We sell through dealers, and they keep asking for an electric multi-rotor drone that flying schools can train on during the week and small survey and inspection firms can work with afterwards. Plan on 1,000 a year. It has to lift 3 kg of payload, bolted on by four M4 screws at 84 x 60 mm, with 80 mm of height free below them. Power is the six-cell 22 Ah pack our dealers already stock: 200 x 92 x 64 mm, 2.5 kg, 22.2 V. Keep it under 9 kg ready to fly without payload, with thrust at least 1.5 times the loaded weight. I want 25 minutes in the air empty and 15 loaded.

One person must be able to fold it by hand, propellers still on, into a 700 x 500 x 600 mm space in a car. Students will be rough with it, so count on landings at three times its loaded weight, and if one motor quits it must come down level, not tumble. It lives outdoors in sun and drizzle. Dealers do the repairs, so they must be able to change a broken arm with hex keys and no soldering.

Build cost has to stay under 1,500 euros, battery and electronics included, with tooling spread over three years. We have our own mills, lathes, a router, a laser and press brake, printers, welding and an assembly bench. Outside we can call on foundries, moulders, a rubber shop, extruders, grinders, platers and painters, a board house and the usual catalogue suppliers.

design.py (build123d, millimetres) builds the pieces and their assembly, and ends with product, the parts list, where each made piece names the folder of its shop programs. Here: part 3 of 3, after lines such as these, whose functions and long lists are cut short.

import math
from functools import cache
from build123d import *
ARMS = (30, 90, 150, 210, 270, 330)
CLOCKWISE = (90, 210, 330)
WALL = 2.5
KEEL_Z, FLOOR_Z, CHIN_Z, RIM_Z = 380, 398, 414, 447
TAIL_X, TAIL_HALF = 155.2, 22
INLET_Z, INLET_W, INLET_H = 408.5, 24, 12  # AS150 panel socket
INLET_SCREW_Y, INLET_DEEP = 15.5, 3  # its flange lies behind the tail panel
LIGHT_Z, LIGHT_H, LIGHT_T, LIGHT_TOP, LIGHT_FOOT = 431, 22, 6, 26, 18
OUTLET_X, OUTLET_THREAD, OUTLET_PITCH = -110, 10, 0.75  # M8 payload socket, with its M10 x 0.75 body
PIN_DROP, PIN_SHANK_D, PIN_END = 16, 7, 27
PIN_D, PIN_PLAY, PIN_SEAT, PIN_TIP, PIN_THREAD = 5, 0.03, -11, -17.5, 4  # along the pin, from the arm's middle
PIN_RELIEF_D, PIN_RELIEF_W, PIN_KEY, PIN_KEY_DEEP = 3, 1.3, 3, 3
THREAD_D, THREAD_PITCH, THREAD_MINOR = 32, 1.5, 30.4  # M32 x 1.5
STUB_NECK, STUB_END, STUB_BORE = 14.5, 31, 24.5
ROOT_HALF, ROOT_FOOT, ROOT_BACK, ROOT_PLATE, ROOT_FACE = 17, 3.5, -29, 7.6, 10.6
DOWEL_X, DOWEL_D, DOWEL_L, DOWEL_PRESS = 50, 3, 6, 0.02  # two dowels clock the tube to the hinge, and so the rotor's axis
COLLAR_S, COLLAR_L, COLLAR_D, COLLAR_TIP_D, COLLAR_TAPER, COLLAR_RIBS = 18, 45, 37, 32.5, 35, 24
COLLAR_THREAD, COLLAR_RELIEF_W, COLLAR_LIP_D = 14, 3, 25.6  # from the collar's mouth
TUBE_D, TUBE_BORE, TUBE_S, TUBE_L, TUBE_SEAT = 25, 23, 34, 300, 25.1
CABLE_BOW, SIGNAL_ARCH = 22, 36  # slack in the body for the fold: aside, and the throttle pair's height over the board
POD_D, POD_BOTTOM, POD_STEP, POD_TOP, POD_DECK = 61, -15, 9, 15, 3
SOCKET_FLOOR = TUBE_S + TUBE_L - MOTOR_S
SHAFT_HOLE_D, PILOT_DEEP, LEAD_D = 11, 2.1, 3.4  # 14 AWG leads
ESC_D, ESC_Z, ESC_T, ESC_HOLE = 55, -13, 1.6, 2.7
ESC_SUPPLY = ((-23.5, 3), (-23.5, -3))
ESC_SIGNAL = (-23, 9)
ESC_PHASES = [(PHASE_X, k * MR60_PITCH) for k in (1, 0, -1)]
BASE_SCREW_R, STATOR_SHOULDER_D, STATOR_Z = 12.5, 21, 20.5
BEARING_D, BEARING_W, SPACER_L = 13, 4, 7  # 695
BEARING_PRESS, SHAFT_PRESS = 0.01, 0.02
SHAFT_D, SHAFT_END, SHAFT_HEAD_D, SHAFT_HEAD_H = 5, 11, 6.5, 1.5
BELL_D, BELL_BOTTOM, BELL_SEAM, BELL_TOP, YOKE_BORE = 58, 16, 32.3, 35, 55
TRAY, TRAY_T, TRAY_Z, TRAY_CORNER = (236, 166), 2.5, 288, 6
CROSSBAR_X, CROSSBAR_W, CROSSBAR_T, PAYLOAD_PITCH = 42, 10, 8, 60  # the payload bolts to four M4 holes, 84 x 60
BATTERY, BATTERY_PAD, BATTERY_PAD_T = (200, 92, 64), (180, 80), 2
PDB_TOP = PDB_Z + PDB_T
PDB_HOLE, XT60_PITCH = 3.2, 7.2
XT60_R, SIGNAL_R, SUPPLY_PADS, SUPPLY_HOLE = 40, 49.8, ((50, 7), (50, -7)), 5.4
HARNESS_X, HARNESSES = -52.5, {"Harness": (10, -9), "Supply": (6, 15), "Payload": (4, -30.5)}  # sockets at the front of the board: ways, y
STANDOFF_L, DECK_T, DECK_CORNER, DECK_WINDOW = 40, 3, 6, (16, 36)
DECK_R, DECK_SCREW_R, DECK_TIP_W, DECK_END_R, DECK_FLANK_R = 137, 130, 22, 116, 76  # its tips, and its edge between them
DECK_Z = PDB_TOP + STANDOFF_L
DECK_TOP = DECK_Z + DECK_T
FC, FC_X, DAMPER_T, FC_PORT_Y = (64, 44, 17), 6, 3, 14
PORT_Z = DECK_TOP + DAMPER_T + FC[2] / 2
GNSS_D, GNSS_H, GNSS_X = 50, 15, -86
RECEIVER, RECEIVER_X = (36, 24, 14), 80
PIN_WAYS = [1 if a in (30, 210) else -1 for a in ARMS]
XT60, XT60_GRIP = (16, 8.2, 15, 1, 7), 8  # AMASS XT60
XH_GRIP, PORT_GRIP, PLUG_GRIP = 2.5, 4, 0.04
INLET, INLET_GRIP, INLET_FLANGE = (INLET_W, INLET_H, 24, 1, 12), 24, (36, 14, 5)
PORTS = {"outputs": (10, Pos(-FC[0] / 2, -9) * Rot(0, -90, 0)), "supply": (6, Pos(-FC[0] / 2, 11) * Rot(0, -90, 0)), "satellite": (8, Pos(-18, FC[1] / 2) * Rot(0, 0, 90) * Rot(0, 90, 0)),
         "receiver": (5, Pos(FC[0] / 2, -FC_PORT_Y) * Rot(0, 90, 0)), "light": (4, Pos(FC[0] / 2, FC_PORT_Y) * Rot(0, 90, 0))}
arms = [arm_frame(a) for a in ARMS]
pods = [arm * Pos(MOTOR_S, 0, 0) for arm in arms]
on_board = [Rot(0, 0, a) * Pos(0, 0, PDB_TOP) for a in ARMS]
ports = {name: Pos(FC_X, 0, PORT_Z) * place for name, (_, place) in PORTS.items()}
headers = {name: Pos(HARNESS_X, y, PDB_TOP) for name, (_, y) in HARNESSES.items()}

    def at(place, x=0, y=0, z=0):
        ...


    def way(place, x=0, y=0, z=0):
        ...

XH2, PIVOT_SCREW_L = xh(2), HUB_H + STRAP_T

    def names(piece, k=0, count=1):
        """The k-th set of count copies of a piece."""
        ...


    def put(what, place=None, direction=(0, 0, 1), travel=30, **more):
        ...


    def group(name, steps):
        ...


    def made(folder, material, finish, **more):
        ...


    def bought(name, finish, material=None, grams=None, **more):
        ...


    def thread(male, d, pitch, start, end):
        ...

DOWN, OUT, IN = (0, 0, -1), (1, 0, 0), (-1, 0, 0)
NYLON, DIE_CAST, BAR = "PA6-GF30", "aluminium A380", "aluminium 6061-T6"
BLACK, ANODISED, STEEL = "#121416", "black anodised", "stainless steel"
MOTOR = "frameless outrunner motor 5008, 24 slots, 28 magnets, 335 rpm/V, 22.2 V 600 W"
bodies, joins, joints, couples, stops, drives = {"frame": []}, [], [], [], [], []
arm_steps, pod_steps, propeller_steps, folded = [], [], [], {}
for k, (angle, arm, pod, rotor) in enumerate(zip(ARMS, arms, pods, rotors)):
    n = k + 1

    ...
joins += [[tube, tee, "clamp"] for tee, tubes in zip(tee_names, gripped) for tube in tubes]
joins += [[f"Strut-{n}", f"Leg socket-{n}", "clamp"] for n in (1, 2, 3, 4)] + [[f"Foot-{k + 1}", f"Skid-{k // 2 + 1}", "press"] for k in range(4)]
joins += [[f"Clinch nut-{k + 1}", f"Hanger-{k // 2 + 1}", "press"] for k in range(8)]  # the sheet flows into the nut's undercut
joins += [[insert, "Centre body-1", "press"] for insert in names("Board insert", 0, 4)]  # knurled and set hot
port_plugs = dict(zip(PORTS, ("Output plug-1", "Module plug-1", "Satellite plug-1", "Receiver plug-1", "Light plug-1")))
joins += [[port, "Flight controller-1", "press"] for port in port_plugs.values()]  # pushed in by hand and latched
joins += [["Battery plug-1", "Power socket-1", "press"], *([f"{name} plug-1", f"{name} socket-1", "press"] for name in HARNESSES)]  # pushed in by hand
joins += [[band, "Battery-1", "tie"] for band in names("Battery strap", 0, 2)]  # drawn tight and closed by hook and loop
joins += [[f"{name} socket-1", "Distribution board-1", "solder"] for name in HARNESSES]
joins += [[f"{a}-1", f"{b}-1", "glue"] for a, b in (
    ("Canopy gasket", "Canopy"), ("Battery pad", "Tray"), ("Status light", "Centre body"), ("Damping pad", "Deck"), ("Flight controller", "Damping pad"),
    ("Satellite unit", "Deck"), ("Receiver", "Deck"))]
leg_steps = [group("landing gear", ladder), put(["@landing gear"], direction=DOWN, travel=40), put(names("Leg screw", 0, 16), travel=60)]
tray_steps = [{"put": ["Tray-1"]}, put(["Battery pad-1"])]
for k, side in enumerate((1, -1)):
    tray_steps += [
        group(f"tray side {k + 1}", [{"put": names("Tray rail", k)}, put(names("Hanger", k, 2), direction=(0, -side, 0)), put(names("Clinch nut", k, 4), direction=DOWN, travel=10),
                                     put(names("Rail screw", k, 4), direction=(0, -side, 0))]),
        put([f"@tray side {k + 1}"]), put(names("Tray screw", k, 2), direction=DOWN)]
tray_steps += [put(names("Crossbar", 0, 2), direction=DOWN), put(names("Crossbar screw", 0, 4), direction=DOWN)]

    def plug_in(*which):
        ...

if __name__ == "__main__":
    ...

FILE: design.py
    order = [
        {"put": ["Centre body-1"]}, put(names("Board insert", 0, 4), travel=60),
        put(["Payload outlet-1"], travel=80), put(["Outlet nut-1"], direction=DOWN), put(["Status light-1"], direction=OUT),
        *arm_steps, *leg_steps,
        group("tray", tray_steps), {"put": ["@tray"], "path": [[0, 0, -25], [-300, 0, 0]]}, put(names("Hanger screw", 0, 8), travel=60),
        *pod_steps,
        group("distribution", [{"put": ["Distribution board-1"]}, put([*names("Arm socket", 0, 6), *names("Signal socket", 0, 6), *(f"{name} socket-1" for name in HARNESSES)])]),
        put(["@distribution"], travel=60), put(names("Standoff", 0, 4), travel=60),
        # the power socket is soldered to the board's leads on the bench, and goes into the tail from inside
        {"put": ["Power socket-1"], "path": [[-25, 0, 0], [0, 0, 60]]}, put(names("Socket screw", 0, 2), direction=OUT),
        put([*names("Arm plug", 0, 6), *names("Signal plug", 0, 6), *(f"{name} plug-1" for name in HARNESSES)], travel=50),
        group("avionics", [{"put": ["Deck-1"]}, put(["Damping pad-1"]), put(["Flight controller-1"]), put(["Satellite unit-1", "Receiver-1"]), *plug_in("satellite", "receiver")]),
        put(["@avionics"]), put(names("Tie screw", 0, 6) + names("Deck screw", 0, 4)), *plug_in("outputs", "supply", "light"),
        group("canopy", [{"put": ["Canopy-1"]}, put(["Canopy gasket-1"], direction=DOWN)]), put(["@canopy"], travel=60), put(names("Canopy screw", 0, 6)),
        *propeller_steps,
        put(["Battery-1"], direction=IN, travel=240), {"put": names("Battery strap", 0, 2), "in_place": "threaded"}, put(["Battery plug-1"], direction=OUT)]

    # Supply rails
    #   22.2 V (25.2 full): battery, AS150 plug, two 8 AWG leads, distribution board with its shunt; 33 A in hover, 54 A with the payload, 120 A at full thrust.
    #   Plug and board bear the peak of all six motors at once, 204 A. Each arm has a 40 A fuse on the board, the payload outlet a 3 A fuse.
    #   5 V, 0.9 A of 2 A: step-down converter behind a 2 A fuse on the distribution board, through two contacts a pole to the flight controller, and from it to satellite unit, receiver and light.
    #   12 V and 3.3 V, 30 mA: regulators on each speed controller, for its gate drivers and its microcontroller.
    # Each motor: its 40 A speed controller in the pod, three 14 AWG phase leads in an MR60 plug. The controller's lead, in a braided sleeve, runs through tube and hinge:
    # two 14 AWG cores to an XT60 socket, and a 3.3 V throttle pair to an XH socket. A comparator on the controller's shunt cuts each pulse at 37 A; it also watches heat and voltage.
    # No encoders or brakes: the controller senses the idle winding. The six throttles and two payload signals come from the flight controller's 10-way port;
    # 5 V, battery voltage and shunt current go to its 6-way port. The payload outlet has 22.2 V, ground and the two signals.
    # Stop: the transmitter's motor cut takes the throttle signals away; the plug in the tail cuts all power.
    def cable(d, finish, *points):
        return {"d": d, "finish": finish, "through": [[body, at(place, *point), way(place, *direction)] for body, place, point, direction in points]}

    RED_WIRE, BLACK_WIRE, UP, WORLD = "#b3201a rubber", "black rubber", (0, 0, 1), Location()
    cables = []
    for k, (arm, pod, board) in enumerate(zip(arms, pods, on_board)):
        limb, plug_top, bow = f"arm {k + 1}", XT60[2] + XT60_GRIP, -CABLE_BOW * PIN_WAYS[k]
        for finish, side, (x, y) in zip((RED_WIRE, BLACK_WIRE), (1, -1), ESC_SUPPLY):
            pin = side * XT60_PITCH / 2
            cables.append(cable(LEAD_D, finish, ("frame", board, (XT60_R, pin, plug_top), UP), ("frame", board, (XT60_R + 13, pin, plug_top + 13), OUT), ("frame", board, (88, bow + pin, 6), OUT),
                                ("frame", arm, (-8, 1.9 * side, -1), OUT), (limb, arm, (TUBE_S, 1.9 * side, -1), OUT), (limb, pod, (SOCKET_FLOOR, 1.9 * side, -1), OUT),
                                (limb, pod, (x, y, ESC_Z + ESC_T), DOWN)))
        cables.append(cable(2, "#d8d8d8 rubber", ("frame", board, (SIGNAL_R, 0, XH2[2] + XH_GRIP), UP), ("frame", board, (SIGNAL_R + 10, 0, SIGNAL_ARCH), OUT), ("frame", board, (88, bow, 9.5), OUT), ("frame", arm, (-8, 0, 2.4), OUT),
                            (limb, arm, (TUBE_S, 0, 2.4), OUT), (limb, pod, (SOCKET_FLOOR, 0, 2.4), OUT), (limb, pod, (-23, 5.5, 1.5), (0.6, 0.7, -0.45)), (limb, pod, (*ESC_SIGNAL, ESC_Z + ESC_T), DOWN)))
        cables += [cable(LEAD_D, BLACK_WIRE, (limb, pod, (x, y, POD_TOP), UP), (limb, pod, (x, y, STATOR_Z - 1.8), UP)) for x, y in ESC_PHASES]
    for finish, side, (x, y) in zip((RED_WIRE, BLACK_WIRE), (1, -1), SUPPLY_PADS):
        lane, plug_end = 5.5 * side, TAIL_X + INLET_GRIP
        cables += [
            cable(6, finish, ("frame", WORLD, (TAIL_X - INLET[2], lane, INLET_Z), IN), ("frame", WORLD, (x + 21, y, PDB_TOP + 21), IN), ("frame", WORLD, (x, y, PDB_TOP), DOWN)),
            cable(6, finish, ("frame", WORLD, (plug_end, lane, INLET_Z), OUT), ("frame", WORLD, (plug_end + 20, lane, INLET_Z - 20), DOWN), ("frame", WORLD, (plug_end - 14, lane, INLET_Z - 52), (-1, 0, -0.35)),
                  ("frame", WORLD, (BATTERY[0] / 2, lane, TRAY_Z + 54), IN))]

    def from_header(name):
        return ("frame", headers[name], (0, 0, XH2[2] + XH_GRIP), UP)

    def to_port(name):
        return ("frame", ports[name], (0, 0, PORT_GRIP), DOWN)

    cables += [cable(d, BLACK_WIRE, from_header(name), ("frame", WORLD, (HARNESS_X, ports[port].position.Y, DECK_Z), UP), to_port(port))
               for d, name, port in ((4, "Harness", "outputs"), (3.2, "Supply", "supply"))]
    cables += [
        cable(3.2, BLACK_WIRE, from_header("Payload"), ("frame", headers["Payload"], (-13, 9, 24), (-0.85, 0.5, 0)), ("frame", WORLD, (OUTLET_X, 0, KEEL_Z + WALL + 8), DOWN)),
        cable(3, BLACK_WIRE, ("frame", Pos(GNSS_X, 0, PORT_Z) * Rot(0, 0, 45), (GNSS_D / 2, 0, 0), OUT), ("frame", ports["satellite"], (0, 13, PORT_GRIP + 13), (0, -1, 0)), to_port("satellite")),
        cable(2.5, BLACK_WIRE, ("frame", WORLD, (RECEIVER_X - RECEIVER[0] / 2, -FC_PORT_Y, PORT_Z - 1), IN), to_port("receiver")),
        cable(2.5, BLACK_WIRE, ("frame", WORLD, (TAIL_X, 0, LIGHT_Z), IN), ("frame", WORLD, (TAIL_X - 16, 0, LIGHT_Z + 9), (-0.5, 0.1, 1)),
              ("frame", WORLD, (DECK_END_R - 4, FC_PORT_Y, DECK_TOP + 5), IN), to_port("light"))]

    def spin(turns):
        return {f"rotor {k + 1}": 360 * turns * (-1 if a in CLOCKWISE else 1) for k, a in enumerate(ARMS)}

    stow = {joint: value for stowed, _ in folded.values() for joint, value in stowed.items()}
    stow.update({joint: stow[joint] + value for joint, value in spin(7).items()})

    product = {
        "name": "Folding hexacopter",
        "yearly": 1000,
        "pieces": {
            "Centre body": made("centre_body", NYLON, f"{BLACK} plastic"),
            "Canopy": made("canopy", "ASA", "#f4f1ec plastic"),
            "Canopy gasket": made("canopy_gasket", "foam", "black rubber"),  # closed-cell EPDM sponge
            **{piece: made(folder, DIE_CAST, f"{BLACK} paint", threads=[thread(True, THREAD_D, THREAD_PITCH, (COLLAR_S - 1, 0, 0), (STUB_END, 0, 0)),
                                                                        thread(False, PIN_THREAD, 0.7, (0, side * PIN_SEAT, -PIN_DROP), (0, -side * ROOT_HALF, -PIN_DROP))])
               for piece, folder, side in (("Hinge root", "hinge_root", -1), ("Hinge root left", "hinge_root_left", 1))},
            "Hinge pin": made("hinge_pin", "stainless steel 303", STEEL, threads=[thread(True, PIN_THREAD, 0.7, (0, 0, PIN_SEAT - PIN_RELIEF_W), (0, 0, PIN_TIP))]),
            "Knuckle": made("knuckle", DIE_CAST, f"{BLACK} paint"),
            "Lock collar": made("lock_collar", NYLON, f"{BLACK} plastic", threads=[thread(False, THREAD_D, THREAD_PITCH, (0, 0, 0), (0, 0, COLLAR_THREAD))]),
            "Pod": made("pod", DIE_CAST, f"{BLACK} paint"),
            "Pod cover": made("pod_cover", DIE_CAST, f"{BLACK} paint"),
            "Pod gasket": made("pod_gasket", "silicone", "black rubber"),
            "Speed controller": made("speed_controller", "FR4", "green plastic"),
            "Motor base": made("motor_base", BAR, ANODISED),
            "Bearing spacer": made("bearing_spacer", BAR, "aluminium"),
            "Motor shaft": made("motor_shaft", "stainless steel 420", STEEL),
            "Bell cap": made("bell_cap", BAR, ANODISED),
            "Hub": made("hub", BAR, "aluminium"),
            "Hub strap": made("hub_strap", "aluminium 5052-H32", "aluminium"),
            "Pivot sleeve": made("pivot_sleeve", "stainless steel 303", STEEL),
            "Blade CCW": made("blade_ccw", NYLON, "#23272a plastic"),
            "Blade CW": made("blade_cw", NYLON, "#23272a plastic"),
            "Leg socket": made("leg_socket", DIE_CAST, f"{BLACK} paint"),
            "Strut": made("strut", "aluminium 6063-T6", ANODISED),
            "Skid": made("skid", "aluminium 6063-T6", ANODISED),
            "Rung": made("rung", "aluminium 6063-T6", ANODISED),
            "Brace": made("brace", "aluminium 6063-T6", ANODISED),
            "Skid tee": made("skid_tee", NYLON, f"{BLACK} plastic"),
            "Rung tee": made("rung_tee", NYLON, f"{BLACK} plastic"),
            "Foot": made("foot", "rubber EPDM", "black rubber"),
            "Hanger": made("hanger", "aluminium 5052-H32", ANODISED),
            "Tray rail": made("tray_rail", "aluminium 6063-T6", ANODISED),
            "Crossbar": made("crossbar", BAR, ANODISED),
            "Tray": made("tray", "phenolic laminate", "#1a1c1e plastic"),
            "Battery pad": made("battery_pad", "rubber EPDM", "black rubber"),
            "Deck": made("deck", "phenolic laminate", "#1a1c1e plastic"),
            "Damping pad": made("damping_pad", "foam", "dark grey rubber"),
            "Distribution board": made("distribution_board", "FR4", "green plastic"),
            "Arm tube": bought("woven carbon fibre tube 25 x 23 x 300, cut and jig-drilled by its maker", "#1b1e20 plastic", "carbon fibre", 35),
            "Stator": bought(MOTOR, "copper", "steel", 78),
            "Magnet ring": bought(MOTOR, f"{BLACK} paint", "steel", 48),
            # shielded, with radial clearance MC5 (0.013 to 0.020, within C3), as both rings are pressed
            "Bearing outer ring": bought("BEARING 695", "steel"),
            "Bearing inner ring": bought("BEARING 695", "steel"),
            "Shaft clip": bought("DIN6799 3.2", STEEL),
            "Hinge bush": bought("flanged bronze bush 5 x 7 x 7", "brass", "phosphor bronze", 1.3),
            "Hinge spring": bought("stainless disc spring DIN 2093 A14, 14 x 7.2 x 0.8", STEEL, "stainless spring steel 301", 0.7, flexible=True),
            "Tube dowel": bought(f"ISO2338 {DOWEL_D}x{DOWEL_L}", STEEL),
            "Cable grommet": bought("slit strain relief sleeve grommet 23 x 8, for a bundle of 8", "black rubber", "rubber EPDM", 3),
            "Lead seal": bought("silicone sleeve, bore 16, wall 1.25, 2 long", "black rubber", "silicone", 0.2),
            "Collar O-ring": bought("ORING 25x1.5", "black rubber"),
            "Thermal pad": bought("thermal pad 20 x 26 x 1", "light grey rubber", "silicone", 1.5),
            "Blade washer": bought("nylon thrust washer 6.2 x 14 x 0.5", "light grey plastic", "PA6", 0.1),
            "Blade O-ring": bought("ORING 10x1.5", "black rubber"),
            "Pivot screw": bought("flanged button head screw, ISO 7380-2, M3 x 14", STEEL, "stainless steel 304", 1, threads=[thread(True, 3, 0.5, (0, 0, 0), (0, 0, -PIVOT_SCREW_L))]),
            "Socket screw": bought("ISO7380 M3x8", "blackened steel"),
            # the hinge pins, and all screws in metal but the canopy's, have thread-locker on them
            **{piece: bought(size, STEEL) for piece, size in (
                ("Canopy screw", "ISO7380 M3x8"), ("Pod clamp screw", "ISO4762 M3x12"), ("Pod key screw", "ISO4026 M3x5"), ("Leg clamp screw", "ISO4762 M3x12"), ("Tee screw", "ISO4762 M3x20"),
                ("Tee nut", "ISO4032 M3"), ("Skid lug screw", "ISO4762 M3x10"), ("Skid lug nut", "ISO4032 M3"), ("Rung lug screw", "ISO4762 M2.5x8"), ("Rung lug nut", "ISO4032 M2.5"),
                ("Root screw", "ISO7380 M4x10"), ("Cover screw", "ISO7380 M2.5x12"), ("Motor screw", "ISO7380 M3x8"),
                ("Hub screw", "ISO4762 M3x10"), ("Leg screw", "ISO7380 M3x8"), ("Hanger screw", "ISO7380 M3x8"), ("Clinch nut", "CLINCH M3"), ("Rail screw", "ISO7380 M3x8"),
                ("Tray screw", "ISO7380 M3x8"), ("Crossbar screw", "ISO7380 M3x16"), ("Outlet nut", "ISO4035 M10x0.75"), ("Deck screw", "ISO7380 M3x8"), ("Tie screw", "ISO10642 M4x10"))},
            "Board insert": bought("INSERT M3x5", "brass"),
            "Standoff": bought("hexagon spacer M3 x 40, male and female", "#b3201a paint", "aluminium", 3,
                               threads=[thread(True, 3, 0.5, (0, 0, 0), (0, 0, -6)), thread(False, 3, 0.5, (0, 0, STANDOFF_L), (0, 0, STANDOFF_L - 8))]),
            "Battery": bought("lithium polymer battery 6S 22.2 V 22 Ah 25C with protection board and thermistor", "#17191b plastic", "ABS", 2500),
            "Battery strap": bought("hook-and-loop strap 20 x 400", "black fabric", "fabric", 9, flexible=True),
            "Power socket": bought("AS150 two-pole panel socket with M3 inserts, 150 A, 250 A peak", "#e0a21a plastic", "PA6", 20,
                                   threads=[thread(False, 3, 0.5, (0, y, -INLET_DEEP), (0, y, -INLET_DEEP - INLET_FLANGE[2])) for y in (INLET_SCREW_Y, -INLET_SCREW_Y)]),
            "Battery plug": bought("AS150 two-pole anti-spark plug 150 A, 250 A peak", "#e0a21a plastic", "PA6", 18),
            "Payload outlet": bought("M8 panel socket, 4 poles, 4 A, rear mounting, with leads", STEEL, "brass C360", 8,
                                     threads=[thread(True, OUTLET_THREAD, OUTLET_PITCH, (0, 0, 0), (0, 0, -10))]),
            "Phase socket": bought("MR60 three-pole board socket 30 A, 60 A peak", "#e0a21a plastic", "PA6", 3.5),
            "Phase plug": bought("MR60 three-pole plug with flanged cap 30 A, 60 A peak", "#e0a21a plastic", "PA6", 3.5),
            "Arm socket": bought("XT60 board socket 60 A", "#e0a21a plastic", "PA6", 3.5),
            "Arm plug": bought("XT60 plug 60 A", "#e0a21a plastic", "PA6", 3.5),
            "Signal socket": bought("JST XH socket, 2 ways", "white plastic", "PA6", 0.3),
            "Signal plug": bought("JST XH plug, 2 ways", "white plastic", "PA6", 0.3),
            **{f"{name} {half}": bought(f"JST XH {half}, {ways} ways", "white plastic", "PA6", ways / 8) for name, (ways, _) in HARNESSES.items() for half in ("socket", "plug")},
            **{port_plugs[name][:-2]: bought(f"JST GH plug, {ways} ways", "white plastic", "PA6", 0.4) for name, (ways, _) in PORTS.items()},
            "Flight controller": bought("flight controller with internally damped gyros and accelerometers, barometer and 8 outputs, 5 V 2.5 W", "dark grey paint", "aluminium", 85),
            "Satellite unit": bought("satellite navigation and compass unit 5 V 0.5 W", "black plastic", "ABS", 45),
            "Receiver": bought("2.4 GHz radio receiver 5 V 0.7 W", "dark grey plastic", "ABS", 18),
            "Status light": bought("LED status light 5 V 0.5 W", "#3fae49 plastic", "PC", 8),
        },
        "bodies": bodies,
        "joins": joins,
        "joints": joints,
        "couples": couples,
        "stops": stops,
        "drives": drives,
        "cables": cables,
        "order": order,
        # the press fits of the motor: both bearings in the base and on the shaft, and the shaft in the bell's cap
        "tolerances": {
            "Motor base": {"features": [{"at": [(BEARING_D - BEARING_PRESS) / 2, 0, STATOR_Z], "size": "JS6", "ra": 0.8}]},
            "Motor shaft": {"features": [{"at": [SHAFT_D / 2, 0, STATOR_Z], "size": "js5"}, {"at": [(SHAFT_D + SHAFT_PRESS) / 2, 0, BELL_SEAM], "size": "js5"}]}},
        "balances": True,
        "tools": [{"on": "Crossbar-1", "at": [0, 0, TRAY_Z - TRAY_T - CROSSBAR_T], "payload_kg": 3}],  # between the two crossbars
        "carries": [{"on": names("Crossbar", 0, 2), "newtons": 30}],
        "show": [
            {"move": spin(1), "seconds": 0.8},
            {"move": spin(7), "seconds": 2.4, "steady": True},
            {"move": stow, "seconds": 1.3},
            {"move": {f"fold {n}": fold for n, (_, fold) in folded.items()}, "seconds": 1.5}],
        # 5 kg empty, and 2.5 kg of battery; each rotor lifts 30 N at full thrust, and the six 1.7 times the weight with the payload
        "spec": {"grams": 7500, "volts": 22.2, "size": [None, None, 525],
                 "loads": [{"on": f"Pod-{k + 1}", "newtons": 30, "way": way(pod, z=1), "at": at(pod, z=POD_TOP)} for k, pod in enumerate(pods[:2])]},
    }
